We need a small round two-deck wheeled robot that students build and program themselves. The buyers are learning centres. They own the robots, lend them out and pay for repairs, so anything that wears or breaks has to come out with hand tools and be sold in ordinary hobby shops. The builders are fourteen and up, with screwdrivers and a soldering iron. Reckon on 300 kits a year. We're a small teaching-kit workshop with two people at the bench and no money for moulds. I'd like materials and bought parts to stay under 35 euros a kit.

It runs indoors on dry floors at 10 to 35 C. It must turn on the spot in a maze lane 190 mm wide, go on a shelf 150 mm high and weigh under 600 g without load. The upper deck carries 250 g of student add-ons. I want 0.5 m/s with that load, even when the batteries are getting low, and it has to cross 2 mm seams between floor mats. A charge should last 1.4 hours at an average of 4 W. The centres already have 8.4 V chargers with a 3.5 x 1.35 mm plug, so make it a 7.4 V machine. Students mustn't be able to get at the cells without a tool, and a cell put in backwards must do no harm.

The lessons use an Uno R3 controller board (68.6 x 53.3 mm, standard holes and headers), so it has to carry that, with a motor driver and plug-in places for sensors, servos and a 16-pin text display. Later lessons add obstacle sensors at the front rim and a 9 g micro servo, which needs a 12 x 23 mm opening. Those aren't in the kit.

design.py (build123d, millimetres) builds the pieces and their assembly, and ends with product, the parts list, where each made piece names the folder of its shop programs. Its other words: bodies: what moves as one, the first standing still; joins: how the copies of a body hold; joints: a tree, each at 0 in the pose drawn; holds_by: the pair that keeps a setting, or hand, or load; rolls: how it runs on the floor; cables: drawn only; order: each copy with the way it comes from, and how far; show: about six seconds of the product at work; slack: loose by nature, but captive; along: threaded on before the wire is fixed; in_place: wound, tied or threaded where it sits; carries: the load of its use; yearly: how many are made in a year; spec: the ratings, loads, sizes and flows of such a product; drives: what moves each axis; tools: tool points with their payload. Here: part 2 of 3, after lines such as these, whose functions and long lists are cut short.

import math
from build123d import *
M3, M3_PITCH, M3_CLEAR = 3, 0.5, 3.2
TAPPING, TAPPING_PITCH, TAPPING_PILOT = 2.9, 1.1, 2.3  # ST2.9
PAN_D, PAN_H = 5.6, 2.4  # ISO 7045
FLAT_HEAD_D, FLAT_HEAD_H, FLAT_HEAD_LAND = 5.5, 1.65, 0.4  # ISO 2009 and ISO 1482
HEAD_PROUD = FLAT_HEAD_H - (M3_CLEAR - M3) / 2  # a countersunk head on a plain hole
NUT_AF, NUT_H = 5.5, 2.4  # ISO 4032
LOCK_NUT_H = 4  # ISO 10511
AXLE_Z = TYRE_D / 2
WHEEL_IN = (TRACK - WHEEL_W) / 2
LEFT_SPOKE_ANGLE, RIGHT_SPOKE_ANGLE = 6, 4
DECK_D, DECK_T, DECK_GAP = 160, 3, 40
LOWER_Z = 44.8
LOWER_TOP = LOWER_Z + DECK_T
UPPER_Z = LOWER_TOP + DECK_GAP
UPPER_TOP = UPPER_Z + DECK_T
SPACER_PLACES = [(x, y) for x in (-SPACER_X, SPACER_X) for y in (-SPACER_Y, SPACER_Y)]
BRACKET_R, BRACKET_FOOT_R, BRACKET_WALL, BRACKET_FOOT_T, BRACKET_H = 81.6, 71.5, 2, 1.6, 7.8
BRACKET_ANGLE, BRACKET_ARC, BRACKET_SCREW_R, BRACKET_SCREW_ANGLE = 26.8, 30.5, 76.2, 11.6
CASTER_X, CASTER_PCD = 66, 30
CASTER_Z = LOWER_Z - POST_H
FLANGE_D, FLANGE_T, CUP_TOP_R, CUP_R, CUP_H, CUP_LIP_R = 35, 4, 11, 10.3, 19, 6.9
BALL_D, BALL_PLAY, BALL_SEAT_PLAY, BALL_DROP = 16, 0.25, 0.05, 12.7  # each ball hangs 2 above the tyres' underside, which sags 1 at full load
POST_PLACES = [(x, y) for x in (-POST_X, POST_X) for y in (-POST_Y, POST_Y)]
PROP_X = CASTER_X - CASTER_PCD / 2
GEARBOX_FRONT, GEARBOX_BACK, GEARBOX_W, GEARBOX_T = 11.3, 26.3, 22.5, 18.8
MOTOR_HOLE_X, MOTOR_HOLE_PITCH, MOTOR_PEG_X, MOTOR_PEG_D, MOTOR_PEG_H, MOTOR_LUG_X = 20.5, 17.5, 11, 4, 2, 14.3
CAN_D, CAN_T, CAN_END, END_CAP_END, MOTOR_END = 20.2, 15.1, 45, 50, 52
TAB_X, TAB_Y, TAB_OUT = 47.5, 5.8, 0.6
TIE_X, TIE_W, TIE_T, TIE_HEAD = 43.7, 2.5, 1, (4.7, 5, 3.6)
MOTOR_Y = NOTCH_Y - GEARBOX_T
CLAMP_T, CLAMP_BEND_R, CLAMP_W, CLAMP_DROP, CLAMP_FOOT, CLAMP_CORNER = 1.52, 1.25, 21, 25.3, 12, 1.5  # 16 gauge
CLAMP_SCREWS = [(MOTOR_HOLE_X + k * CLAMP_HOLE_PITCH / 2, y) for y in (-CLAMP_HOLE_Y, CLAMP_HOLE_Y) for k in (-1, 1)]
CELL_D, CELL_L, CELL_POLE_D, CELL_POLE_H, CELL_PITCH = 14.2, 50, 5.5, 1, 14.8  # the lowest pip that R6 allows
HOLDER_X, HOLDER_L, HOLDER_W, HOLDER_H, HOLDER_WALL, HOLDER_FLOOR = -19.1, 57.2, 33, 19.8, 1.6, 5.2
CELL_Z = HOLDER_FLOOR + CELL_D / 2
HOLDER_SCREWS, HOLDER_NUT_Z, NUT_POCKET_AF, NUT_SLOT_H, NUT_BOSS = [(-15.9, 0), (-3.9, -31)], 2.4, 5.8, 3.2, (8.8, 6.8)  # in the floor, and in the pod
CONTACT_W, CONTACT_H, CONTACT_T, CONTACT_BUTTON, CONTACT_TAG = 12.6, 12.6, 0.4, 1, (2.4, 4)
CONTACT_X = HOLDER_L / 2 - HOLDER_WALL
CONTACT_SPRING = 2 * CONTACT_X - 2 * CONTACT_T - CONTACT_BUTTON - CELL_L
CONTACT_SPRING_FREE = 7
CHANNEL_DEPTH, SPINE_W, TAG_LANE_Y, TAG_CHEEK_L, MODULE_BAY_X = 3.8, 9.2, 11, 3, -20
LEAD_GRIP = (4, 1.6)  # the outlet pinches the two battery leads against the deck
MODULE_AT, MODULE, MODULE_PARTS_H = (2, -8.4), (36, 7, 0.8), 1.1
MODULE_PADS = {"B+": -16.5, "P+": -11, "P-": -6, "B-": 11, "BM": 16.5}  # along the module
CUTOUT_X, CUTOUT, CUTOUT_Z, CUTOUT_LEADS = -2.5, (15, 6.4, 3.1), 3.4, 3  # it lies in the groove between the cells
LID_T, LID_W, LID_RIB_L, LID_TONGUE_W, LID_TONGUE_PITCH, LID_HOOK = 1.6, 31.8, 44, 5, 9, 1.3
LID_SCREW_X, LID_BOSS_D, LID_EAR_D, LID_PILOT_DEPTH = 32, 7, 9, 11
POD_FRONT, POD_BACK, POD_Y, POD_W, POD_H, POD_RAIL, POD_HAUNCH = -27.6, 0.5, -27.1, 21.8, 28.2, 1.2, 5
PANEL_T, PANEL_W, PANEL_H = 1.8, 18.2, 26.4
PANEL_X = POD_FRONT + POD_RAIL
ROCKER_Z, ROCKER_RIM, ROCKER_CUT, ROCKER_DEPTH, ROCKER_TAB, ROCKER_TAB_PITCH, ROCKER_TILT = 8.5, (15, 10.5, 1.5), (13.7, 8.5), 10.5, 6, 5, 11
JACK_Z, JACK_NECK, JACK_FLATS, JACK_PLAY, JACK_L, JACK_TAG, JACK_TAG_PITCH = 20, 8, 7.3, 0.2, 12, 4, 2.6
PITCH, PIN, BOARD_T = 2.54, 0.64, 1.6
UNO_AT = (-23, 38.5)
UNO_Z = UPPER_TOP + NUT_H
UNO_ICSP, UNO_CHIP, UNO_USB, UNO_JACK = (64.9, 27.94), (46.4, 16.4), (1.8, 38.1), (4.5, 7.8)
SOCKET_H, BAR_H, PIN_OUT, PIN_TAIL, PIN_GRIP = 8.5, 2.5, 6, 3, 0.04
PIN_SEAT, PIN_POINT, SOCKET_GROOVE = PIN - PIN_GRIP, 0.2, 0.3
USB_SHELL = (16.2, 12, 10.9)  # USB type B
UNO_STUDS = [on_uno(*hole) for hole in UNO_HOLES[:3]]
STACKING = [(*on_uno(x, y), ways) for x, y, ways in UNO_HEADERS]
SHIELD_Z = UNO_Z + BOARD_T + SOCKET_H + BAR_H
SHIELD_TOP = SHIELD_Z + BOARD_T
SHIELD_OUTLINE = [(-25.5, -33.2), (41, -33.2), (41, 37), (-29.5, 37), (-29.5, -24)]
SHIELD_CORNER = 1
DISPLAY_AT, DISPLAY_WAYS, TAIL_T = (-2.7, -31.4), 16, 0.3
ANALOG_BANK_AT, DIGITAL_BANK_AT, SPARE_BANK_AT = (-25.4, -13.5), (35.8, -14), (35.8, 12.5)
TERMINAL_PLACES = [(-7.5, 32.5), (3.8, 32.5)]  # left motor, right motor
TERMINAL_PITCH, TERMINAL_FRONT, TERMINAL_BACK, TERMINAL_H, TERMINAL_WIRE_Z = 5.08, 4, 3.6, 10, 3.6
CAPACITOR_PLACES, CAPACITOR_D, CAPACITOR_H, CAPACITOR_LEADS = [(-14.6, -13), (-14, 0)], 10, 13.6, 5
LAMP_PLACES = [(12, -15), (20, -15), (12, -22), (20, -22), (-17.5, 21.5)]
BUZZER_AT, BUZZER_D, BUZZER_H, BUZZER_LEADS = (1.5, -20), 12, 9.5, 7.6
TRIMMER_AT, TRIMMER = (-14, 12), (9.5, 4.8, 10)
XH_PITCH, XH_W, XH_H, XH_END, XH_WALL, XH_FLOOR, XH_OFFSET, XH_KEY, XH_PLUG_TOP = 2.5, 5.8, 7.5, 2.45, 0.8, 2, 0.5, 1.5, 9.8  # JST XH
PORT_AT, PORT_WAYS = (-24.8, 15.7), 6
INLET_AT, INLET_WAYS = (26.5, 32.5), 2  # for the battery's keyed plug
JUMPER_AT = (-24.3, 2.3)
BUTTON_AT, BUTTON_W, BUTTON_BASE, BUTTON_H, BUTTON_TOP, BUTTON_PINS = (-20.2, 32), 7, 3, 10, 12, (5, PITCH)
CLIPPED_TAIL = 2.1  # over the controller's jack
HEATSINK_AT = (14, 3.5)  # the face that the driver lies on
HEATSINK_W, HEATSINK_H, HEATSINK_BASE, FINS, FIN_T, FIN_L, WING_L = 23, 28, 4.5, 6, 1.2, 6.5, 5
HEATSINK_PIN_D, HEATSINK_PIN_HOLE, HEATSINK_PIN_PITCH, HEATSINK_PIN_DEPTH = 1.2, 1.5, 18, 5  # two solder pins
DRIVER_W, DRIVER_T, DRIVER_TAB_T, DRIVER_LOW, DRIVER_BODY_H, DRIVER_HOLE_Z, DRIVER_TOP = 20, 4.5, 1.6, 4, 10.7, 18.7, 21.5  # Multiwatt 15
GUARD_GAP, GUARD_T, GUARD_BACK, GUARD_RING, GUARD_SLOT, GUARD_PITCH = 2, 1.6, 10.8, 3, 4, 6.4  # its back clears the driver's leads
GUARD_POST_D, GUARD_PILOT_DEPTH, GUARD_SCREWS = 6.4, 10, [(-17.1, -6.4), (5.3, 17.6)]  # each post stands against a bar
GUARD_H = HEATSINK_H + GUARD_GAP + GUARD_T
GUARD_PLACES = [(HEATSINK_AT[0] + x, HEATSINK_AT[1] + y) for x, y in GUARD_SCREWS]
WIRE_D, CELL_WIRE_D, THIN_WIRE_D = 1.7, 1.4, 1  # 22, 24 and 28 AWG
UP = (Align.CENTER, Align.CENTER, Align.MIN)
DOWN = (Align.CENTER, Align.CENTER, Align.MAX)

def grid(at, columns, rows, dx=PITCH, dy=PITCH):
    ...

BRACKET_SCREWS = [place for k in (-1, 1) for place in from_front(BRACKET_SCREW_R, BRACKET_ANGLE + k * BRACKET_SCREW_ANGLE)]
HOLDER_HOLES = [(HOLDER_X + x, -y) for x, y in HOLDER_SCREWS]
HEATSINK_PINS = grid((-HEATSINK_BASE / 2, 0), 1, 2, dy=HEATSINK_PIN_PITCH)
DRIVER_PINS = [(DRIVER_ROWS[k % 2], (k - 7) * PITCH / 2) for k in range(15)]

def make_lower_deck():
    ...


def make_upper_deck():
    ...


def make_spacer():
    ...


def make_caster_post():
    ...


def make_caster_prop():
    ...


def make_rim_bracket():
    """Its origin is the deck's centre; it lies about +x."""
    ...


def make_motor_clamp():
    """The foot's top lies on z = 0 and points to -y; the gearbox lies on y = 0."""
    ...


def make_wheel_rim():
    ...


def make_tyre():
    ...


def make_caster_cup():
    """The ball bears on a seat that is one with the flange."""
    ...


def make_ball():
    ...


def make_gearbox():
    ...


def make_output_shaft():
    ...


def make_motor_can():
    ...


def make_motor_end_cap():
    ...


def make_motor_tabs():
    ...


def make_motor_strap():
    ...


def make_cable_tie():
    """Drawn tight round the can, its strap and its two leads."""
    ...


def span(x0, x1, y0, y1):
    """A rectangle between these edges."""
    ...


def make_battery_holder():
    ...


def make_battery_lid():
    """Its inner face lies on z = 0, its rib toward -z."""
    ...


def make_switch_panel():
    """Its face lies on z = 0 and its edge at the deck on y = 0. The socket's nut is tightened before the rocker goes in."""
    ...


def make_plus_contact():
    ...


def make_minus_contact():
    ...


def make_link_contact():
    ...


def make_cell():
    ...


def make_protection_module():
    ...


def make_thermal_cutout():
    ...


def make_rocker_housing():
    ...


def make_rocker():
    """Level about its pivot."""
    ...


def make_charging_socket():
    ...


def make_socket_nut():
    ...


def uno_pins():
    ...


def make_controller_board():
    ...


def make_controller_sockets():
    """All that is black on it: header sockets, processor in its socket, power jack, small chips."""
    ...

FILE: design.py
def make_controller_metal():
    """All that is bright on it: USB socket, crystal, capacitors, programming pins, solder tails."""
    with BuildPart() as metal:
        with Locations((*UNO_USB, BOARD_T)):
            Box(*USB_SHELL, align=UP)
            with Locations((-4, 0, USB_SHELL[2] / 2)):
                Box(9, 8.5, 7.8, mode=Mode.SUBTRACT)
                Box(8, 5.6, 3.2)
                with Locations((4.25, 0, 0)):
                    Box(0.5, 5.6, 3.2)
        with BuildSketch(Plane.XY.offset(BOARD_T)):  # 16 MHz crystal
            with Locations((19, 26)):
                SlotOverall(11, 4.6)
        extrude(amount=3.6)
        with Locations((18.5, 9, BOARD_T), (25, 9, BOARD_T)):
            Cylinder(3.1, 5.4, align=UP)
        with Locations(*[(x, y, BOARD_T + BAR_H) for x, y in grid(UNO_ICSP, 2, 3)]):
            Box(PIN, PIN, PIN_OUT, align=UP)
        with Locations(*uno_pins(), *grid(UNO_ICSP, 2, 3)):
            Cone(0.25, 0.7, 1.6, align=DOWN)
    return metal.part


# ---------------------------------------------------------------- shield

def shield_holes():
    """Plated holes by drill size."""
    pair = lambda places, span: [p for at in places for p in grid(at, 2, 1, span)]
    headers = [*[p for x, y, ways in STACKING for p in grid((x, y), 1, ways)], *grid(DISPLAY_AT, DISPLAY_WAYS, 1), *grid(JUMPER_AT, 1, 2),
               *grid(ANALOG_BANK_AT, 3, 6), *grid(DIGITAL_BANK_AT, 3, 14), *grid(SPARE_BANK_AT, 3, 6)]
    driver = [(HEATSINK_AT[0] + x, HEATSINK_AT[1] + y) for x, y in DRIVER_PINS]
    return {1.0: [*headers, *driver, *pair(CAPACITOR_PLACES, CAPACITOR_LEADS), *pair([BUZZER_AT], BUZZER_LEADS), *pair([INLET_AT], XH_PITCH)],
            1.3: pair(TERMINAL_PLACES, TERMINAL_PITCH),
            HEATSINK_PIN_HOLE: [(HEATSINK_AT[0] + x, HEATSINK_AT[1] + y) for x, y in HEATSINK_PINS],
            M3_CLEAR: GUARD_PLACES,  # these two are not plated
            0.95: grid(PORT_AT, 1, PORT_WAYS, dy=XH_PITCH),
            0.9: [*pair(LAMP_PLACES, PITCH), *grid(BUTTON_AT, 2, 3, *BUTTON_PINS)],
            0.8: grid(TRIMMER_AT, 3, 1)}


def make_shield_board():
    with BuildPart() as board:
        with BuildSketch() as outline:
            Polygon(*SHIELD_OUTLINE, align=None)
            fillet(outline.vertices(), SHIELD_CORNER)
            for drill, places in shield_holes().items():
                with Locations(*places):
                    Circle(drill / 2, mode=Mode.SUBTRACT)
        extrude(amount=BOARD_T)
    return board.part


def heatsink_section():
    """Fins toward -x; the outer two run on as wings round the driver."""
    with BuildSketch() as section:
        with Locations((-HEATSINK_BASE / 2, 0)):
            Rectangle(HEATSINK_BASE, HEATSINK_W)
        with Locations((-(HEATSINK_BASE + FIN_L) / 2, 0)), GridLocations(0, (HEATSINK_W - FIN_T) / (FINS - 1), 1, FINS):
            Rectangle(HEATSINK_BASE + FIN_L, FIN_T)
        with Locations((WING_L / 2, 0)), GridLocations(0, HEATSINK_W - FIN_T, 1, 2):
            Rectangle(WING_L, FIN_T)
        fillet(section.vertices(), 0.4)
    return section.sketch


def make_heatsink():
    with BuildPart() as sink:
        extrude(heatsink_section(), amount=HEATSINK_H)
        with BuildSketch(Plane.YZ):
            with Locations((0, DRIVER_HOLE_Z)):
                Circle(M3 / 2)  # tapped M3
        extrude(amount=-HEATSINK_BASE - FIN_L, mode=Mode.SUBTRACT)
        with Locations(*HEATSINK_PINS):
            Cylinder(HEATSINK_PIN_D / 2, HEATSINK_PIN_DEPTH, align=UP, mode=Mode.SUBTRACT)
    return sink.part


def make_heatsink_pins():
    with BuildPart() as pins:
        with Locations(*[(x, y, -PIN_TAIL) for x, y in HEATSINK_PINS]):
            Cylinder(HEATSINK_PIN_D / 2, PIN_TAIL + HEATSINK_PIN_DEPTH, align=UP)
        chamfer(pins.edges().group_by(Axis.Z)[0], PIN_POINT)
    return pins.part


def make_heatsink_guard():
    """An open cage round heatsink and driver, printed on its top."""
    front, side = -HEATSINK_BASE - FIN_L - GUARD_GAP, HEATSINK_W / 2 + GUARD_GAP
    middle, slot_h = (front + GUARD_BACK) / 2, HEATSINK_H + GUARD_GAP - GUARD_RING
    with BuildPart() as guard:
        extrude(span(front - GUARD_T, GUARD_BACK + GUARD_T, -side - GUARD_T, side + GUARD_T), amount=GUARD_H)
        extrude(span(front, GUARD_BACK, -side, side), amount=GUARD_H - GUARD_T, mode=Mode.SUBTRACT)
        with Locations((middle, 0, GUARD_RING)):
            with GridLocations(GUARD_PITCH, 0, 4, 1):
                Box(GUARD_SLOT, 3 * side, slot_h, align=UP, mode=Mode.SUBTRACT)
                Box(GUARD_SLOT, 2 * side - GUARD_RING, GUARD_H, align=UP, mode=Mode.SUBTRACT)  # through the top
            with GridLocations(0, GUARD_PITCH, 1, 4):
                Box(3 * side, GUARD_SLOT, slot_h, align=UP, mode=Mode.SUBTRACT)
        with Locations(*GUARD_SCREWS):
            Cylinder(GUARD_POST_D / 2, GUARD_H, align=UP)
            Cylinder(TAPPING_PILOT / 2, GUARD_PILOT_DEPTH, align=UP, mode=Mode.SUBTRACT)
    return guard.part


def make_driver_body():
    with BuildPart() as body:
        with Locations(((DRIVER_TAB_T + DRIVER_T) / 2, 0, DRIVER_LOW)):
            Box(DRIVER_T - DRIVER_TAB_T, DRIVER_W, DRIVER_BODY_H, align=UP)
        chamfer(body.faces().sort_by(Axis.X)[-1].edges().filter_by(Axis.Z), 0.6)
    return body.part


def make_driver_leads():
    """The L298N's tab and its fifteen staggered leads."""
    with BuildPart() as leads:
        with Locations((DRIVER_TAB_T / 2, 0, DRIVER_LOW)):
            Box(DRIVER_TAB_T, DRIVER_W, DRIVER_TOP - DRIVER_LOW, align=UP)
        chamfer(leads.edges().filter_by(Axis.X).group_by(Axis.Z)[-1], 3)
        with Locations((0, 0, DRIVER_HOLE_Z)):
            Cylinder(1.9, 2 * DRIVER_T, rotation=(0, 90, 0), mode=Mode.SUBTRACT)
        for x, y in DRIVER_PINS:
            with BuildSketch(Plane.XZ.offset(-y)):
                Polygon((2.5, DRIVER_LOW), (2.5, 2.5), (x - 0.25, 2), (x - 0.25, -PIN_TAIL), (x + 0.25, -PIN_TAIL), (x + 0.25, 2.5), (3, 3), (3, DRIVER_LOW), align=None)
            extrude(amount=0.33, both=True)
    return leads.part


def header_pins(columns, ways):
    with BuildPart() as pin:
        Box(PIN, PIN, PIN_TAIL + BAR_H + PIN_OUT, align=UP)
        chamfer(pin.edges().filter_by(Axis.Z, reverse=True), PIN_POINT)
    with BuildPart() as pins:
        with Locations((0, 0, -PIN_TAIL)), GridLocations(PITCH, PITCH, columns, ways):
            add(pin.part)
    return pins.part


def header_bar(columns, ways):
    with BuildPart() as bar:
        with BuildSketch():
            Rectangle(columns * PITCH, ways * PITCH)
            with GridLocations(columns * PITCH, PITCH, 2, ways + 1), Locations(Rotation(0, 0, 45)):  # where the strip snaps
                Rectangle(PIN, PIN, mode=Mode.SUBTRACT)
            if columns > 1:
                with GridLocations(PITCH, ways * PITCH, columns - 1, 2), Locations(Rotation(0, 0, 45)):
                    Rectangle(PIN, PIN, mode=Mode.SUBTRACT)
            with GridLocations(PITCH, PITCH, columns, ways):
                Rectangle(PIN_SEAT, PIN_SEAT, mode=Mode.SUBTRACT)
        extrude(amount=BAR_H)
    return bar.part


def stacking_set(strip):
    """The four strips that plug into the controller, pins down."""
    with BuildPart() as strips:
        for x, y, ways in STACKING:
            with Locations(Location((x, y, 0), (180, 0, 0))):
                add(strip(1, ways))
    return strips.part


def make_jumper():
    with BuildPart() as jumper:
        Box(PITCH, 2 * PITCH, 8, align=UP)
        with GridLocations(0, PITCH, 1, 2):
            Box(PIN_SEAT, PIN_SEAT, PIN_OUT + 0.5, align=UP, mode=Mode.SUBTRACT)
    return jumper.part


def make_display_socket():
    with BuildPart() as strip:
        Box(DISPLAY_WAYS * PITCH + 0.5, PITCH, SOCKET_H, align=UP)
        with Locations((0, 0, SOCKET_H)), GridLocations(PITCH, 0, DISPLAY_WAYS, 1):
            Box(1, 1, PIN_OUT + 0.5, align=DOWN, mode=Mode.SUBTRACT)
            Box(PIN_SEAT, TAIL_T - PIN_GRIP, SOCKET_H, align=DOWN, mode=Mode.SUBTRACT)
    return strip.part


def make_display_socket_tails():
    with BuildPart() as tails:
        with BuildSketch(Plane.XZ), GridLocations(PITCH, 0, DISPLAY_WAYS, 1):
            Polygon((-PIN / 2, PIN_TAIL), (-PIN / 2, -BOARD_T), (PIN_POINT - PIN / 2, -PIN_TAIL), (PIN / 2 - PIN_POINT, -PIN_TAIL), (PIN / 2, -BOARD_T), (PIN / 2, PIN_TAIL), align=None)
        extrude(amount=TAIL_T / 2, both=True)
    return tails.part


def make_terminal_housing():
    """The wires enter from +y."""
    with BuildPart() as housing:
        with BuildSketch(Plane.YZ):
            Polygon((-TERMINAL_BACK, 0), (TERMINAL_FRONT, 0), (TERMINAL_FRONT, 6.4), (TERMINAL_FRONT - 1.4, TERMINAL_H), (0.4 - TERMINAL_BACK, TERMINAL_H), (-TERMINAL_BACK, 6.4), align=None)
        extrude(amount=TERMINAL_PITCH, both=True)
        with GridLocations(TERMINAL_PITCH, 0, 2, 1):
            with Locations((0, TERMINAL_FRONT - 3.2, TERMINAL_WIRE_Z)):
                Box(3.8, 6.4, 5.2, mode=Mode.SUBTRACT)
            with Locations((0, 0, TERMINAL_WIRE_Z)):
                Cylinder(1.9, TERMINAL_H, align=UP, mode=Mode.SUBTRACT)
            Cylinder(0.5, TERMINAL_H, mode=Mode.SUBTRACT)
    return housing.part


def make_terminal_clamps():
    with BuildPart() as clamps:
        with GridLocations(TERMINAL_PITCH, 0, 2, 1):
            Cylinder(0.5, 2 * PIN_TAIL)
            with Locations((0, 0, TERMINAL_WIRE_Z)):
                Box(3.8, 4.8, 5.2)
                Cylinder(1.8, 5, align=UP)
                Box(2.6, 4.8, WIRE_D + 0.3, mode=Mode.SUBTRACT)
                with Locations((0, 0, 5)):
                    Box(4, 0.6, 1.6, mode=Mode.SUBTRACT)
    return clamps.part


def make_capacitor():
    with BuildPart() as capacitor:
        Cylinder(CAPACITOR_D / 2, CAPACITOR_H, align=UP)
        fillet(capacitor.edges().filter_by(GeomType.CIRCLE), 0.7)
        with Locations((0, 0, 2.4)):  # the bead that seals the can
            Torus(CAPACITOR_D / 2 + 0.4, 0.9, mode=Mode.SUBTRACT)
        with Locations((0, 0, CAPACITOR_H)):
            Hole(CAPACITOR_D / 2 - 1.2, 0.2)
        with GridLocations(CAPACITOR_LEADS, 0, 2, 1):
            Cylinder(0.3, PIN_TAIL, align=DOWN)
    return capacitor.part


def make_lamp():
    with BuildPart() as lamp:
        Cylinder(2.5, 8.6, align=UP)
        fillet(lamp.edges().group_by(Axis.Z)[-1], 2.4)
        Cylinder(2.9, 1, align=UP)
        with GridLocations(PITCH, 0, 2, 1):
            Box(0.5, 0.5, PIN_TAIL, align=DOWN)
    return lamp.part


def make_buzzer():
    with BuildPart() as buzzer:
        Cylinder(BUZZER_D / 2, BUZZER_H, align=UP)
        fillet(buzzer.edges().group_by(Axis.Z)[-1], 0.4)
        with Locations((0, 0, BUZZER_H)):
            Hole(1, 2)
        with GridLocations(BUZZER_LEADS, 0, 2, 1):
            Cylinder(0.3, PIN_TAIL, align=DOWN)
    return buzzer.part


def make_trimmer():
    with BuildPart() as trimmer:
        Box(*TRIMMER, align=UP)
        with Locations((TRIMMER[0] / 2 - 1.3, 1.1, TRIMMER[2])):
            Cylinder(1.1, 1.4, align=UP)
            with Locations((0, 0, 1.4)):
                Box(0.5, 3, 1.4, mode=Mode.SUBTRACT)
        with GridLocations(PITCH, 0, 3, 1):
            Cylinder(0.25, PIN_TAIL, align=DOWN)
    return trimmer.part


def xh_length(ways):
    return (ways - 1) * XH_PITCH + 2 * XH_END


def xh_socket(ways):
    length = xh_length(ways)
    with BuildPart() as socket:
        with Locations((XH_OFFSET, 0)):
            Box(XH_W, length, XH_H, align=UP)
            with Locations((0, 0, XH_FLOOR)):
                Box(XH_W - 2 * XH_WALL, length - 2 * XH_WALL, XH_H, align=UP, mode=Mode.SUBTRACT)
            with Locations((XH_W / 2, 0, XH_FLOOR + 1)), GridLocations(0, length - 2 * XH_END, 1, 2):  # keyways
                Box(2 * XH_WALL, XH_KEY, XH_H, align=UP, mode=Mode.SUBTRACT)
            with Locations((-1, 0, XH_H)):  # a slit in each end wall
                Box(0.8, length, XH_H / 2, align=DOWN, mode=Mode.SUBTRACT)
            with Locations((-XH_W / 2, 0)), GridLocations(0, XH_PITCH, 1, ways):  # a notch in the foot at each way
                Box(2 * XH_WALL, 1, 0.6, align=UP, mode=Mode.SUBTRACT)
        with Locations((0, 0, -PIN_TAIL)), GridLocations(0, XH_PITCH, 1, ways):
            Box(PIN, PIN, PIN_TAIL + XH_H - 1, align=UP)
    return socket.part


def make_sensor_port():
    return xh_socket(PORT_WAYS)


def make_battery_inlet():
    return xh_socket(INLET_WAYS)


def make_battery_plug():
    """As it sits in the inlet."""
    length, play = xh_length(INLET_WAYS), 0.2
    with BuildPart() as plug:
        with BuildSketch(Plane.XY.offset(XH_FLOOR)), Locations((XH_OFFSET, 0)):
            Rectangle(XH_W - 2 * XH_WALL - play, length - 2 * XH_WALL - play)
        extrude(amount=XH_PLUG_TOP - XH_FLOOR)
        with Locations((XH_OFFSET, 0, XH_PLUG_TOP)):
            Box(XH_W, length, XH_WALL, align=DOWN)  # the rim that the fingers pull on
            with Locations((XH_W / 4, 0)), GridLocations(0, length - 2 * XH_END, 1, 2):  # keys
                Box(XH_W / 2, XH_KEY - play, XH_PLUG_TOP - XH_FLOOR - 1 - play, align=DOWN)
        with GridLocations(0, XH_PITCH, 1, INLET_WAYS):
            Box(PIN_SEAT, PIN_SEAT, XH_H, align=UP, mode=Mode.SUBTRACT)
            with Locations((0, 0, XH_PLUG_TOP)):
                Hole(WIRE_D / 2 + 0.1, XH_PLUG_TOP - XH_H)
    return plug.part


def make_button_base():
    """The white parts of the latching switch: base with its pins, and plunger."""
    with BuildPart() as base:
        Box(BUTTON_W, BUTTON_W, BUTTON_BASE, align=UP)
        Box(3, 2.6, BUTTON_TOP, align=UP)
        with GridLocations(*BUTTON_PINS, 2, 3):
            Box(0.4, 0.6, CLIPPED_TAIL, align=DOWN)
    return base.part


def make_button_cover():
    with BuildPart() as cover:
        with BuildSketch(Plane.XY.offset(BUTTON_BASE)):
            RectangleRounded(BUTTON_W, BUTTON_W, 0.4)
            Rectangle(3.2, 2.8, mode=Mode.SUBTRACT)
        extrude(amount=BUTTON_H - BUTTON_BASE)
    return cover.part


# ---------------------------------------------------------------- screws and nuts (bought)

def pan_screw(length, diameter=M3):
    with BuildPart() as screw:
        Cylinder(PAN_D / 2, PAN_H, align=UP)
        fillet(screw.edges().group_by(Axis.Z)[-1], 1.3)
        Cylinder(diameter / 2, length, align=DOWN)
        chamfer(screw.edges().group_by(Axis.Z)[0], 0.35)
        with Locations((0, 0, PAN_H)), PolarLocations(0, 2, angular_range=180):
            Box(3, 0.7, 1.4, align=DOWN, mode=Mode.SUBTRACT)
    return screw.part


def slotted_screw(length, diameter=M3):
    """Countersunk; its top lies on z = 0."""
    neck = FLAT_HEAD_LAND + (FLAT_HEAD_D - diameter) / 2
    with BuildPart() as screw:
        with BuildSketch(Plane.XZ):
            Polygon((0, 0), (0, -length), (diameter / 2 - 0.35, -length), (diameter / 2, 0.35 - length), (diameter / 2, -neck), (FLAT_HEAD_D / 2, -FLAT_HEAD_LAND), (FLAT_HEAD_D / 2, 0), align=None)
        revolve(axis=Axis.Z)
        Box(FLAT_HEAD_D, diameter / 4, diameter / 4, align=DOWN, mode=Mode.SUBTRACT)
    return screw.part


def make_nut():
    with BuildPart() as nut:
        with BuildSketch():
            RegularPolygon(NUT_AF / 2, 6, major_radius=False)
        extrude(amount=NUT_H)
        with BuildSketch(Plane.XZ):
            Polygon((M3 / 2, 0), (NUT_AF / 2, 0), (NUT_AF / 2 + 0.7, 0.4), (NUT_AF / 2 + 0.7, NUT_H - 0.4), (NUT_AF / 2, NUT_H), (M3 / 2, NUT_H), align=None)
        revolve(axis=Axis.Z, mode=Mode.INTERSECT)
    return nut.part


def make_lock_nut():
    with BuildPart() as nut:
        add(make_nut())
        with BuildSketch(Plane.XZ):  # the collar with its nylon ring
            Polygon((M3 / 2, NUT_H), (2.6, NUT_H), (2.6, LOCK_NUT_H - 0.4), (2.2, LOCK_NUT_H), (M3 / 2, LOCK_NUT_H), align=None)
        revolve(axis=Axis.Z)
    return nut.part


# ---------------------------------------------------------------- places

def at(place, z, turn=0):
    return Location((*place, z), (0, 0, turn))


def hung(place, z, turn=0):
    return Location((*place, z), (180, 0, turn))


SIDES = (-1, 1)  # left, right
MOTORS = [Location(Plane((0, side * MOTOR_Y, AXLE_Z), x_dir=(-1, 0, 0), z_dir=(0, side, 0))) for side in SIDES]
SPINS = [Rotation(0, 0, 180 + LEFT_SPOKE_ANGLE), Rotation(0, 0, RIGHT_SPOKE_ANGLE)]
SHAFTS = [motor * spin for motor, spin in zip(MOTORS, SPINS)]
WHEELS = [shaft * Location((0, 0, WHEEL_IN - MOTOR_Y)) for shaft in SHAFTS]
MOTOR_BOLTS = [motor * Location((-MOTOR_HOLE_X, k * MOTOR_HOLE_PITCH / 2, 0)) for motor in MOTORS for k in (-1, 1)]
CASTERS = [at((-CASTER_X, 0), CASTER_Z), at((CASTER_X, 0), CASTER_Z, 180)]
PROPS = [(-PROP_X, 0), (PROP_X, 0)]
HOLDER = hung((HOLDER_X, 0), LOWER_Z)
PANEL = HOLDER * Location(Plane((PANEL_X, POD_Y, 0), x_dir=(0, -1, 0), z_dir=(-1, 0, 0)))
ROCKER_PLACE, JACK_PLACE = [PANEL * at((0, z), 0, 180) for z in (ROCKER_Z, JACK_Z)]
UNO = at(UNO_AT, UNO_Z, -90)


def in_holder(x, y, way):
    """On the cells' level, facing along the cells."""
    return HOLDER * Location(Plane((x, y, CELL_Z), x_dir=(0, way, 0), z_dir=(way, 0, 0)))


if __name__ == "__main__":
    spacer, post, prop, bracket, clamp = make_spacer(), make_caster_post(), make_caster_prop(), make_rim_bracket(), make_motor_clamp()
    rim, tyre, cup, ball = make_wheel_rim(), make_tyre(), make_caster_cup(), make_ball()
    gearbox, shaft, can, end_cap, tabs, strap = make_gearbox(), make_output_shaft(), make_motor_can(), make_motor_end_cap(), make_motor_tabs(), make_motor_strap()
    cell, capacitor, lamp, terminal, terminal_clamps = make_cell(), make_capacitor(), make_lamp(), make_terminal_housing(), make_terminal_clamps()
    nut, spacer_screw, bracket_screw, caster_screw, holder_screw = make_nut(), slotted_screw(13, TAPPING), slotted_screw(14), slotted_screw(38), pan_screw(8)
    clamp_screw, motor_screw, long_stud, prop_screw = pan_screw(10), pan_screw(25), pan_screw(16), pan_screw(13, TAPPING)
    lock_nut, tie, guard_screw = make_lock_nut(), make_cable_tie(), pan_screw(9.5, TAPPING)
    bank_bar, bank_pins = header_bar(3, 6), header_pins(3, 6)
    cell_end = CONTACT_X - CONTACT_T - CONTACT_SPRING
    assembly = Compound(children=[
        at((0, 0), LOWER_Z) * make_lower_deck(),  # Lower deck-1
        at((0, 0), UPPER_Z) * make_upper_deck(),  # Upper deck-1
        *[at(place, LOWER_TOP, 30) * spacer for place in SPACER_PLACES],  # Spacer
        *[hung(place, LOWER_Z - HEAD_PROUD) * spacer_screw for place in SPACER_PLACES],  # Spacer screw
        *[at(place, UPPER_TOP + HEAD_PROUD, 45) * spacer_screw for place in SPACER_PLACES],  # Spacer screw
        *[at((0, 0), UPPER_TOP, 180 - side * BRACKET_ANGLE) * bracket for side in SIDES],  # Rim bracket

        *[at(place, UPPER_TOP + BRACKET_FOOT_T + HEAD_PROUD) * bracket_screw for place in BRACKET_SCREWS],  # Bracket screw
        *[hung(place, UPPER_Z) * nut for place in BRACKET_SCREWS],  # Bracket nut

        *[place * gearbox for place in MOTORS],  # Gearbox
        *[place * can for place in MOTORS],  # Motor can
        *[place * end_cap for place in MOTORS],  # Motor end cap
        *[place * tabs for place in MOTORS],  # Motor tabs
        *[place * strap for place in MOTORS],  # Motor strap
        *[place * tie for place in MOTORS],  # Cable tie
        *[place * shaft for place in SHAFTS],  # Output shaft
        *[at((MOTOR_HOLE_X, side * MOTOR_Y), LOWER_Z, 90 - 90 * side) * clamp for side in SIDES],  # Motor clamp
        *[place * Location((0, 0, GEARBOX_T)) * motor_screw for place in MOTOR_BOLTS],  # Motor screw
        *[place * hung((0, 0), -CLAMP_T) * lock_nut for place in MOTOR_BOLTS],  # Motor nut
        *[at(place, LOWER_TOP, 20) * clamp_screw for place in CLAMP_SCREWS],  # Clamp screw
        *[hung(place, LOWER_Z - CLAMP_T, 30) * lock_nut for place in CLAMP_SCREWS],  # Clamp nut
        *[place * rim for place in WHEELS],  # Wheel rim
        *[place * tyre for place in WHEELS],  # Tyre

        *[place * cup for place in CASTERS],  # Caster cup
        *[place * Location((0, 0, -BALL_DROP)) * ball for place in CASTERS],  # Ball
        *[at(place, CASTER_Z) * post for place in POST_PLACES],  # Caster post
        *[hung(place, LOWER_Z, 30) * prop for place in PROPS],  # Caster prop
        *[at(place, LOWER_TOP + HEAD_PROUD, 45) * caster_screw for place in POST_PLACES],  # Caster screw
        *[hung(place, CASTER_Z - FLANGE_T, 30) * nut for place in POST_PLACES],  # Caster nut
        *[hung(place, CASTER_Z - FLANGE_T) * prop_screw for place in PROPS],  # Prop screw

        HOLDER * make_battery_holder(),  # Battery holder-1
        *[at(place, LOWER_TOP) * holder_screw for place in HOLDER_HOLES],  # Holder screw
        *[HOLDER * at(place, HOLDER_NUT_Z, 30) * nut for place in HOLDER_SCREWS],  # Holder nut
        in_holder(CONTACT_X, 0, -1) * make_link_contact(),  # Link contact-1
        in_holder(-CONTACT_X, -CELL_PITCH / 2, 1) * make_plus_contact(),  # Plus contact-1
        in_holder(-CONTACT_X, CELL_PITCH / 2, 1) * make_minus_contact(),  # Minus contact-1
        *[in_holder(-way * cell_end, way * CELL_PITCH / 2, way) * cell for way in (1, -1)],  # Cell
        HOLDER * at((0, 0), HOLDER_H) * make_battery_lid(),  # Battery lid-1
        HOLDER * at((LID_SCREW_X, 0), HOLDER_H + LID_T) * pan_screw(9.5, TAPPING),  # Lid screw-1
        HOLDER * hung(MODULE_AT, CHANNEL_DEPTH) * make_protection_module(),  # Protection module-1
        HOLDER * at((CUTOUT_X, 0), CUTOUT_Z) * make_thermal_cutout(),  # Thermal cut-out-1
        PANEL * make_switch_panel(),  # Switch panel-1
        ROCKER_PLACE * make_rocker_housing(),  # Rocker housing-1
        ROCKER_PLACE * Location((0, 0, ROCKER_RIM[2] / 2), (0, -ROCKER_TILT, 0)) * make_rocker(),  # Rocker-1
        JACK_PLACE * make_charging_socket(),  # Charging socket-1
        JACK_PLACE * Location((0, 0, -PANEL_T)) * make_socket_nut(),  # Socket nut-1

        *[hung(place, UPPER_Z) * long_stud for place in UNO_STUDS[:2]],  # Long stud
        hung(UNO_STUDS[2], UPPER_Z) * pan_screw(12),  # Short stud-1
        *[at(place, z) * nut for z in (UPPER_TOP, UNO_Z + BOARD_T) for place in UNO_STUDS],  # Stud nut
        UNO * make_controller_board(),  # Controller board-1
        UNO * make_controller_sockets(),  # Controller sockets-1
        UNO * make_controller_metal(),  # Controller metal-1

        at((0, 0), SHIELD_Z) * make_shield_board(),  # Shield board-1
        at((0, 0), SHIELD_Z) * stacking_set(header_bar),  # Stacking bars-1
        at((0, 0), SHIELD_Z) * stacking_set(header_pins),  # Stacking pins-1
        *[at(place, SHIELD_TOP) * bank_bar for place in (ANALOG_BANK_AT, SPARE_BANK_AT)],  # Short bank bar
        *[at(place, SHIELD_TOP) * bank_pins for place in (ANALOG_BANK_AT, SPARE_BANK_AT)],  # Short bank pins
        at(DIGITAL_BANK_AT, SHIELD_TOP) * header_bar(3, 14),  # Long bank bar-1
        at(DIGITAL_BANK_AT, SHIELD_TOP) * header_pins(3, 14),  # Long bank pins-1
        at(JUMPER_AT, SHIELD_TOP) * header_bar(1, 2),  # Jumper header bar-1
        at(JUMPER_AT, SHIELD_TOP) * header_pins(1, 2),  # Jumper header pins-1
        at(JUMPER_AT, SHIELD_TOP + BAR_H) * make_jumper(),  # Jumper-1
        at(DISPLAY_AT, SHIELD_TOP) * make_display_socket(),  # Display socket-1
        at(DISPLAY_AT, SHIELD_TOP) * make_display_socket_tails(),  # Display socket tails-1
        *[at(place, SHIELD_TOP) * terminal for place in TERMINAL_PLACES],  # Terminal housing
        *[at(place, SHIELD_TOP) * terminal_clamps for place in TERMINAL_PLACES],  # Terminal clamps
        *[at(place, SHIELD_TOP) * capacitor for place in CAPACITOR_PLACES],  # Capacitor
        *[at(place, SHIELD_TOP) * lamp for place in LAMP_PLACES],  # Lamp
        at(BUZZER_AT, SHIELD_TOP) * make_buzzer(),  # Buzzer-1
        at(TRIMMER_AT, SHIELD_TOP) * make_trimmer(),  # Trimmer-1
        at(PORT_AT, SHIELD_TOP) * make_sensor_port(),  # Sensor port-1
        at(INLET_AT, SHIELD_TOP, -90) * make_battery_inlet(),  # Battery inlet-1
        at(INLET_AT, SHIELD_TOP, -90) * make_battery_plug(),  # Battery plug-1
        at(BUTTON_AT, SHIELD_TOP) * make_button_base(),  # Button base-1
        at(BUTTON_AT, SHIELD_TOP) * make_button_cover(),  # Button cover-1
        at(HEATSINK_AT, SHIELD_TOP) * make_driver_body(),  # Driver body-1
        at(HEATSINK_AT, SHIELD_TOP) * make_driver_leads(),  # Driver leads-1
        at(HEATSINK_AT, SHIELD_TOP) * make_heatsink(),  # Heatsink-1
        at(HEATSINK_AT, SHIELD_TOP) * make_heatsink_pins(),  # Heatsink pins-1
        at(HEATSINK_AT, SHIELD_TOP) * Location((DRIVER_TAB_T, 0, DRIVER_HOLE_Z), (0, 90, 0)) * pan_screw(6),  # Driver screw-1
        at(HEATSINK_AT, SHIELD_TOP) * make_heatsink_guard(),  # Heatsink guard-1
        *[hung(place, SHIELD_Z) * guard_screw for place in GUARD_PLACES],  # Guard screw
    ])


# ---------------------------------------------------------------- product

def made(folder, material, finish):
    return {"folder": folder, "material": material, "finish": finish}


def bought(name, material, finish, grams, **more):
    return {"bought": name, "material": material, "finish": finish, "grams": grams, **more}


def slotted(name, length, grams, diameter=M3, pitch=M3_PITCH):
    return bought(name, "zinc steel", SCREW_FINISH, grams, threads=[{"male": True, "d": diameter, "pitch": pitch, "from": [0, 0, -FLAT_HEAD_H], "to": [0, 0, -length]}])


def header(name, columns, ways):
    unit = f"pin header {columns}x{ways}, 2.54 mm pitch, straight, 3 A"
    return {f"{name} bar": bought(unit, "PBT", "black plastic", round(0.02 * columns * ways, 2)), f"{name} pins": bought(unit, "brass", "tin", round(0.04 * columns * ways, 2))}


def copies(name, *numbers):
    return [f"{name}-{k}" for k in numbers]


def put(names, way, travel):
    return {"put": names, "from": list(way), "travel": travel}


def wire(colour, diameter, *points):
    """Each point is a place, or a place and a direction."""
    places = [Vector(p[:3]) for p in points]
    through = []
    for k, point in enumerate(points):
        way = Vector(point[3:]) if len(point) > 3 else (places[k] - places[k - 1]).normalized() + (places[k + 1] - places[k]).normalized()
        through.append(["chassis", [round(v, 2) for v in places[k]], [round(v, 3) for v in way.normalized()]])
    return {"d": diameter, "finish": f"{colour} plastic", "through": through}


SCREW_FINISH = "#8d8c80 zinc steel"
GEARMOTOR = "BO gear motor 1:48, brushed DC 3-12 V; at 6 V 240 rpm, 0.08 N m and 1.5 A stalled; single shaft"
WHEEL = "wheel 65 x 27 for BO and TT gear motors, five spokes, rubber tyre, 2 kg"
CASTER = "ball castor, nylon, 16 mm steel ball, flange 35 with 3 holes"
HEATSINK = "heat sink for Multiwatt 15, 23 x 16 x 28, black anodised, with two solder pins, 19 K/W"
CONTROLLER = "Uno R3 controller module, ATmega328P, 7-12 V in, 5 V out"
DRIVER = "L298N dual H-bridge chip, Multiwatt 15, 46 V 2 A"
ROCKER = "rocker switch 15 x 10.5, 1-pole, 250 V 3 A"
JACK = "DC barrel socket 3.5 x 1.35 for the 8.4 V charger, panel, M8, 12 V 1 A"
TERMINAL = "screw terminal block, 2 poles, 5.08 mm, 300 V 10 A"
STACKING_SET = "pin header set for an Uno R3 shield, 6 + 8 + 8 + 10 ways, 2.54 mm pitch, 3 A"
DISPLAY = "pin header, female 1x16, 2.54 mm pitch"
BUTTON = "latching push switch 7 x 7, body 10 high, 2-pole, 30 V 0.1 A"
ABOVE, BELOW, FRONT, REAR = (0, 0, 1), (0, 0, -1), (-1, 0, 0), (1, 0, 0)
PIN_STRIPS = [["Short bank bar-1", "Short bank pins-1"], ["Short bank bar-2", "Short bank pins-2"], ["Long bank bar-1", "Long bank pins-1"], ["Jumper header bar-1", "Jumper header pins-1"],
              ["Display socket-1", "Display socket tails-1"]]
TOP_PARTS = [*PIN_STRIPS, *[[f"Terminal housing-{k}", f"Terminal clamps-{k}"] for k in (1, 2)], ["Button cover-1", "Button base-1"],
             *[[name] for name in (*copies("Capacitor", 1, 2), *copies("Lamp", 1, 2, 3, 4, 5), "Buzzer-1", "Trimmer-1", "Sensor port-1", "Battery inlet-1")]]
UNDER_PART = ["Stacking bars-1", "Stacking pins-1"]
ROCKER_PIVOT = (ROCKER_PLACE * Location((0, 0, ROCKER_RIM[2] / 2))).position

TAG_X, WIRE_LEVEL, PAD_LEVEL = CONTACT_X - CONTACT_T, CHANNEL_DEPTH / 2, CHANNEL_DEPTH - MODULE[2]
TAB_X_TIP, TAG_X_TIP = PANEL_X + ROCKER_DEPTH + ROCKER_TAB, PANEL_X + JACK_L + JACK_TAG
CUTOUT_END, CUTOUT_LEVEL = CUTOUT_X + CUTOUT[0] / 2, CUTOUT_Z + CUTOUT[2] / 3
OUTLET_END, OUTLET_LEVEL = LID_SCREW_X + LID_BOSS_D / 2, LEAD_GRIP[1] / 2
TO_POD, FROM_DECK = (0, -1, 0), (0, 0, 1)  # in the holder's axes
LANE_Z, ENTRY_Z = SHIELD_Z - 4.5, SHIELD_TOP + TERMINAL_WIRE_Z
HOLE_Z, SLOT_Z = LOWER_Z + DECK_T / 2, UPPER_Z + DECK_T / 2
LEFT, RIGHT = (0, -1, 0), (0, 1, 0)


def held(*points):
    """From the battery holder's axes into the robot's."""
    return [(HOLDER_X + x, -y, LOWER_Z - z, *[v * sign for v, sign in zip(way, (1, -1, -1))]) for x, y, z, *way in points]


def pad(name, diameter, *way, aside=0):
    """Where a lead lies on a pad of the protection module."""
    return MODULE_AT[0] + MODULE_PADS[name], MODULE_AT[1] + aside, PAD_LEVEL - diameter / 2, *way


def lane_place(lane):
    """Six lanes run under the shield's overhang; neighbours lie at two heights."""
    return 32 + 2 * lane, LANE_Z - 1.8 * (1 - lane % 2)


def to_terminal(lane, terminal, pole):
    """Along its lane, round the shield's far edge and into a terminal."""
    x, y = grid(TERMINAL_PLACES[terminal], 2, 1, TERMINAL_PITCH)[pole]
    (lane_x, level), mouth, far = lane_place(lane), y + TERMINAL_FRONT + 2, y + 12 + 2.1 * lane
    return [(lane_x, 14, level, *RIGHT), (lane_x, mouth, level, *RIGHT), (lane_x - 10, far, ENTRY_Z - 4, -1, 0, 0.6), (x + far - mouth, far, ENTRY_Z, *FRONT), (x, mouth, ENTRY_Z, *LEFT), (x, y, ENTRY_Z, *LEFT)]


def to_inlet(lane, pole):
    """Along its lane, round the shield's far edge and down into the battery plug."""
    x, y = grid(INLET_AT, 2, 1, XH_PITCH)[pole]
    (lane_x, level), top, bend = lane_place(lane), SHIELD_TOP + XH_PLUG_TOP, 6
    return [(lane_x, 14, level, *RIGHT), (lane_x, y + bend - 1, level, *RIGHT), (lane_x - 2, y + 2 * bend, level + bend + 1, -0.3, 0, 1), (x + 2, y + 2 * bend, top, -0.3, 0, 1), (x, y + bend, top + bend, *LEFT),
            (x, y, top, *BELOW), (x, y, SHIELD_TOP + XH_H, *BELOW)]


def from_motor(side, k):
    """From its tab along the can, under the cable tie."""
    return [(x, side * (MOTOR_Y + (GEARBOX_T - CAN_T - WIRE_D) / 2 - 0.05), AXLE_Z + k * TAB_Y, *FRONT) for x in (TAB_X, TIE_X - TIE_W / 2)]


# Rails
#   7.4 V, 0.6 A driving, 3 A for a moment with both motors stalled: two cells in series -> 50 C cut-out in the minus lead -> protection module
#   -> rocker -> keyed plug -> 1.5 A resettable fuse -> MOSFET against reversed leads -> MOSFET whose gate the push switch pulls -> L298N.
#   7.1 V, 0.2 A: from there by a Schottky diode and the jumper to the controller's VIN; neither USB nor the controller's jack can feed motors or cells.
#   8.4 V, 0.4 A: charging socket -> protection module, ahead of the rocker.
#   5 V, 0.2 A: the controller's regulator -> L298N logic, buzzer, display socket, sensor port and pin banks.
# Loads
#   Left motor (0.2 A, 1.5 A stalled): L298N bridge A (2 A; it drops about 1.8 V), a resettable fuse that holds 0.5 A and trips at 1 A,
#   left terminal, one red and one black wire of 22 AWG.
#   Right motor: bridge B, right terminal, likewise.
#   Rocker and push switch each cut the drives. There is no brake, encoder, sensor or fan.
WIRES = [
    # cells to protection module: plus, minus by way of the cut-out, and the middle tap
    wire("red", CELL_WIRE_D, *held((-TAG_X, -CELL_PITCH / 2, WIRE_LEVEL, *REAR), pad("B+", CELL_WIRE_D, *REAR))),
    wire("black", CELL_WIRE_D, *held((-TAG_X, CELL_PITCH / 2, WIRE_LEVEL, *REAR), (0, 10, WIRE_LEVEL, *REAR), (7.5, 10, WIRE_LEVEL, *REAR), (12, 5.6, WIRE_LEVEL, *TO_POD),
                                     (8.5, CUTOUT_LEADS / 2, 3.2, -1, -0.1, 0.6), (CUTOUT_END, CUTOUT_LEADS / 2, CUTOUT_LEVEL, *FRONT))),
    wire("black", CELL_WIRE_D, *held((CUTOUT_END, -CUTOUT_LEADS / 2, CUTOUT_LEVEL, *REAR), (9.6, -2.6, 2.7, 1, -0.8, -0.5), pad("B-", CELL_WIRE_D, 0.4, -1, 0))),
    wire("blue", THIN_WIRE_D, *held((TAG_X, CELL_PITCH / 2, WIRE_LEVEL, *FRONT), (19.5, 1, WIRE_LEVEL, -0.2, -1, 0), pad("BM", THIN_WIRE_D, *TO_POD))),
    # protection module to rocker and charging socket
    wire("red", WIRE_D, *held(pad("P+", WIRE_D, *TO_POD), (-9.4, -17, WIRE_LEVEL, *TO_POD), (TAB_X_TIP - 0.5, POD_Y + ROCKER_TAB_PITCH, ROCKER_Z - 1.4, *FROM_DECK))),
    wire("red", THIN_WIRE_D, *held((TAB_X_TIP - 2, POD_Y + ROCKER_TAB_PITCH, ROCKER_Z + 1.4, *FROM_DECK), (TAG_X_TIP - 1.5, POD_Y, JACK_Z - 0.8, *FROM_DECK))),
    wire("black", THIN_WIRE_D, *held(pad("P-", THIN_WIRE_D, -0.8, -1, 0, aside=-1.5), (-7, -17, WIRE_LEVEL, *TO_POD), (-7, -20.5, 6, *FROM_DECK), (-6, -22.5, 15.5, *FROM_DECK), (TAG_X_TIP, POD_Y + JACK_TAG_PITCH, JACK_Z, *FRONT))),
    # rocker and protection module to the battery plug
    wire("red", WIRE_D, *held((TAB_X_TIP, POD_Y, ROCKER_Z, *REAR), (-4.5, -22.5, 5.5, 0, 1, -0.9), (-4, -17, 1.6, 0.35, 1, -0.3), (1.5, -13.6, 0.95, *REAR), (17.5, -13.8, 0.95, *REAR), (22.8, -7.4, 0.95, 0.1, 1, 0),
                              (CONTACT_X + 1, -LEAD_GRIP[0] / 4, OUTLET_LEVEL, 1, 0.1, 0), (OUTLET_END, -LEAD_GRIP[0] / 4, OUTLET_LEVEL, *REAR)),
         (25, 1, 39), (32.5, -5.5, 36.8), (35.6, -9.3, HOLE_Z, 0.25, 0.05, 1), (41.5, -9, 53.5), (47.3, -8, 62, *ABOVE), (45, -7.5, 71), (42.2, -5.5, SLOT_Z, -0.15, 0.1, 1), *to_inlet(0, 0)),
    wire("black", WIRE_D, *held(pad("P-", WIRE_D, 1, -1, 0), (0, -12.6, 2.3, 1, -0.5, 0.2), (5, -13.3, 2.85, *REAR), (14, -13.3, 2.85, *REAR), (18.7, -11.5, 1.9, 1, 1, -0.4), (21, -5.5, 1, 0.2, 1, 0),
                                (CONTACT_X + 1, LEAD_GRIP[0] / 4, OUTLET_LEVEL, 1, 0.1, 0), (OUTLET_END, LEAD_GRIP[0] / 4, OUTLET_LEVEL, *REAR)),
         (25, -1.2, 41), (33, -3.8, 39), (37, -7.5, HOLE_Z, 0.1, -0.05, 1), (39.3, -7.2, 57), (42.8, -7, 68), (41.8, -2.5, SLOT_Z, -0.15, 0.15, 1), *to_inlet(1, 1)),
    # right motor
    wire("red", WIRE_D, *from_motor(1, 1), (37.2, 13, 38, *LEFT), (40.5, 1, 37.5, 0.25, -1, 0), (42.3, -7.3, HOLE_Z, 0.3, 0, 1), (48, -4.9, 54), (53.4, -3.5, 66, *ABOVE), (46.2, 1, SLOT_Z, -0.55, 0.1, 1), *to_terminal(3, 1, 0)),
    wire("black", WIRE_D, *from_motor(1, -1), (37.2, 13, 27, *LEFT), (37.8, 1, 30), (39.8, -6.7, HOLE_Z, 0.2, 0, 1), (45.5, -3, 54.5), (50, -2.5, 63, *ABOVE), (44, 1, SLOT_Z, -0.45, 0.1, 1), *to_terminal(2, 1, 1)),
    # left motor
    wire("red", WIRE_D, *from_motor(-1, 1), (37.2, -15.6, 42.6, 0, 0.57, 0.82), (39, -13.9, 47.6, 0.65, 0.15, 0.75), (44.5, -13.3, 51.6), (51, -12.6, 56.4), (54.5, -11.5, 66, -0.1, 0.1, 1), (47.2, -6.3, SLOT_Z, -0.1, 0.1, 1),
         *to_terminal(5, 0, 0)),
    wire("black", WIRE_D, *from_motor(-1, -1), (36.6, -14.6, 31.5, 0, 0.55, 0.85), (37.6, -11.8, 39), (40.2, -11.4, HOLE_Z, 0.5, 0, 1), (44.5, -11, 51), (50, -10.3, 56), (54.6, -9.3, 65, 0, 0.15, 1), (47.4, -3, SLOT_Z, -0.1, 0.35, 1),
         *to_terminal(4, 0, 1)),
]

product = {
    "name": "Circular two-deck DIY robot kit",
    "yearly": 300,
    "pieces": {
        "Lower deck": made("lower_deck", "acrylic", "white plastic"),
        "Upper deck": made("upper_deck", "acrylic", "white plastic"),
        "Spacer": made("spacer", "PLA", "#f0622a plastic"),
        "Rim bracket": made("rim_bracket", "PLA", "#9c2238 plastic"),
        "Motor clamp": made("motor_clamp", "mild steel S235", "zinc steel"),
        "Caster post": made("caster_post", "PLA", "white plastic"),
        "Caster prop": made("caster_prop", "PLA", "white plastic"),
        "Battery holder": made("battery_holder", "PETG", "black plastic"),
        "Battery lid": made("battery_lid", "PETG", "black plastic"),
        "Switch panel": made("switch_panel", "PETG", "black plastic"),
        "Heatsink guard": made("heatsink_guard", "PETG", "black plastic"),
        "Shield board": made("shield_board", "FR4", "#d5d6c8 plastic"),
        "Wheel rim": bought(WHEEL, "ABS", "#d8cc14 plastic", 12),
        "Tyre": bought(WHEEL, "rubber NR", "black rubber", 18),
        "Caster cup": bought(CASTER, "PA6", "#dcdcd0 plastic", 6.6),
        "Ball": bought(CASTER, "steel", "chrome", 16.8),
        "Heatsink": bought(HEATSINK, "aluminium 6063-T6", "#1b1c1e anodised", 12.2, threads=[{"male": False, "d": M3, "pitch": M3_PITCH, "from": [0, 0, DRIVER_HOLE_Z], "to": [-HEATSINK_BASE, 0, DRIVER_HOLE_Z]}]),
        "Heatsink pins": bought(HEATSINK, "brass", "tin", 0.15),
        "Gearbox": bought(GEARMOTOR, "ABS", "yellow plastic", 11),
        "Motor can": bought(GEARMOTOR, "zinc steel", "zinc steel", 15),
        "Motor end cap": bought(GEARMOTOR, "PA6", "black plastic", 1.8),
        "Motor tabs": bought(GEARMOTOR, "brass", "brass", 0.04),
        "Motor strap": bought(GEARMOTOR, "PVC", "clear", 0.5, flexible=True),
        "Output shaft": bought(GEARMOTOR, "PA6", "white plastic", 1.5),
        "Cable tie": bought("cable tie 2.5 x 100, nylon, 80 N", "PA6", "black plastic", 0.25, flexible=True),
        "Cell": bought("lithium-ion cell INR 14500, button top, 3.7 V 0.8 Ah, 4 A continuous", "steel", "#2a62b8 plastic", 20),
        "Plus contact": bought("AA battery contact plate, button", "spring steel", "nickel", 0.5, flexible=True),
        "Minus contact": bought(f"AA battery contact plate, conical spring, free length {CONTACT_SPRING_FREE}", "spring steel", "nickel", 0.7, flexible=True),
        "Link contact": bought(f"AA battery contact plate, button and conical spring, free length {CONTACT_SPRING_FREE}", "spring steel", "nickel", 1.3, flexible=True),
        "Protection module": bought("2S lithium protection module (BMS) HX-2S-A2, 36 x 7, 8.4 V 3 A, cuts off at 5 A", "FR4", "green plastic", 1),
        "Thermal cut-out": bought("bimetal thermal cut-out for battery packs TB05, 15 x 6.4 x 3.1, opens at 50 C, 24 V 5 A", "PBT", "white plastic", 0.6),
        "Rocker housing": bought(ROCKER, "PA6", "black plastic", 1.4),
        "Rocker": bought(ROCKER, "PA6", "black plastic", 0.5),
        "Charging socket": bought(JACK, "PA6", "black plastic", 1, threads=[{"male": True, "d": JACK_NECK, "pitch": 0.75, "from": [0, 0, 0], "to": [0, 0, -JACK_L]}]),
        "Socket nut": bought("panel nut M8x0.75", "brass", "nickel", 0.6, threads=[{"male": False, "d": JACK_NECK, "pitch": 0.75, "from": [0, 0, 0], "to": [0, 0, -2]}]),
        "Controller board": bought(CONTROLLER, "FR4", "#9fa59b plastic", 11),
        "Controller sockets": bought(CONTROLLER, "PBT", "#24262c plastic", 9),
        "Controller metal": bought(CONTROLLER, "steel", "tin", 5),
        "Stacking bars": bought(STACKING_SET, "PBT", "black plastic", 0.6),
        "Stacking pins": bought(STACKING_SET, "brass", "tin", 1.3),
        **header("Jumper header", 1, 2), **header("Short bank", 3, 6), **header("Long bank", 3, 14),
        "Jumper": bought("jumper link 2.54 mm, 3 A", "PBT", "black plastic", 0.1),
        "Display socket": bought(DISPLAY, "PBT", "#24262c plastic", 0.9),
        "Display socket tails": bought(DISPLAY, "phosphor bronze", "tin", 0.16),
        "Terminal housing": bought(TERMINAL, "PA6", "#3f8560 plastic", 0.5),
        "Terminal clamps": bought(TERMINAL, "brass", "tin", 1.2),
        "Capacitor": bought("electrolytic capacitor 470 uF 25 V, 10 x 13", "aluminium", "#1c2229 plastic", 1.6),
        "Lamp": bought("LED 5 mm, red, 2 V 20 mA", "epoxy", "#a8282c plastic", 0.3),
        "Buzzer": bought("active buzzer 12 x 9.5, 5 V 30 mA", "PBT", "#24262c plastic", 1.6),
        "Trimmer": bought("trimmer potentiometer 3296W, 10k", "PBT", "#1b4f86 plastic", 0.8),
        "Sensor port": bought("JST XH connector, 6 ways, upright, 3 A", "PA6", "white plastic", 0.6),
        "Battery inlet": bought("JST XH connector, 2 ways, upright, 3 A", "PA6", "white plastic", 0.25),
        "Battery plug": bought("JST XH plug XHP-2 with crimp contacts, keyed, 3 A", "PA6", "white plastic", 0.25),
        "Button base": bought(BUTTON, "acetal", "#d9d7cc plastic", 0.4),
        "Button cover": bought(BUTTON, "PA6", "black plastic", 0.3),
        "Driver body": bought(DRIVER, "epoxy", "black plastic", 1.2),
        "Driver leads": bought(DRIVER, "copper", "tin", 4.6),
        "Spacer screw": slotted("slotted countersunk tapping screw ISO 1482 ST2.9x13", 13, 0.6, TAPPING, -TAPPING_PITCH),
        "Bracket screw": slotted("slotted countersunk screw ISO 2009 M3x14", 14, 0.75),
        "Caster screw": slotted("slotted countersunk screw M3x38", 38, 1.9),
        "Holder screw": {"bought": "ISO7045 M3x8", "finish": SCREW_FINISH},
        "Lid screw": {"bought": "TAPPING 2.9x9.5"},
        "Guard screw": {"bought": "TAPPING 2.9x9.5"},
        "Prop screw": {"bought": "TAPPING 2.9x13"},
        "Motor screw": {"bought": "ISO7045 M3x25"},
        "Clamp screw": {"bought": "ISO7045 M3x10", "finish": SCREW_FINISH},
        "Long stud": {"bought": "ISO7045 M3x16", "finish": SCREW_FINISH},
        "Short stud": {"bought": "ISO7045 M3x12", "finish": SCREW_FINISH},
        "Driver screw": {"bought": "ISO7045 M3x6"},
        **{name: {"bought": "ISO4032 M3", "finish": SCREW_FINISH} for name in ("Bracket nut", "Caster nut", "Holder nut")},
        **{name: {"bought": "ISO10511 M3"} for name in ("Motor nut", "Clamp nut")},
        "Stud nut": {"bought": "ISO4032 M3", "finish": "#b5ab74 zinc steel"},
    },
    "bodies": {
        "chassis": [],
        "left wheel": ["Output shaft-1", "Wheel rim-1", "Tyre-1"],
        "right wheel": ["Output shaft-2", "Wheel rim-2", "Tyre-2"],
        "front ball": ["Ball-1"],
        "rear ball": ["Ball-2"],
        "rocker": ["Rocker-1"],
    },
    "joins": [
        *[[f"Wheel rim-{k}", f"Output shaft-{k}", "press"] for k in (1, 2)],
        *[[f"Cable tie-{k}", f"Motor can-{k}", "tie"] for k in (1, 2)],
        *[[f"{kind} contact-1", "Battery holder-1", "snap"] for kind in ("Plus", "Minus", "Link")],
        ["Protection module-1", "Battery holder-1", "glue"],  # double-sided tape
        ["Thermal cut-out-1", "Battery holder-1", "glue"],  # silicone
        ["Rocker housing-1", "Switch panel-1", "snap"],
        *[[part[-1], "Shield board-1", "solder"] for part in (*TOP_PARTS, UNDER_PART, ["Driver leads-1"], ["Heatsink pins-1"])],
        ["Stacking pins-1", "Controller sockets-1", "press"],
        *[[*part, "press"] for part in (UNDER_PART, *PIN_STRIPS)],
        ["Jumper-1", "Jumper header pins-1", "press"],
        ["Battery plug-1", "Battery inlet-1", "press"],
    ],
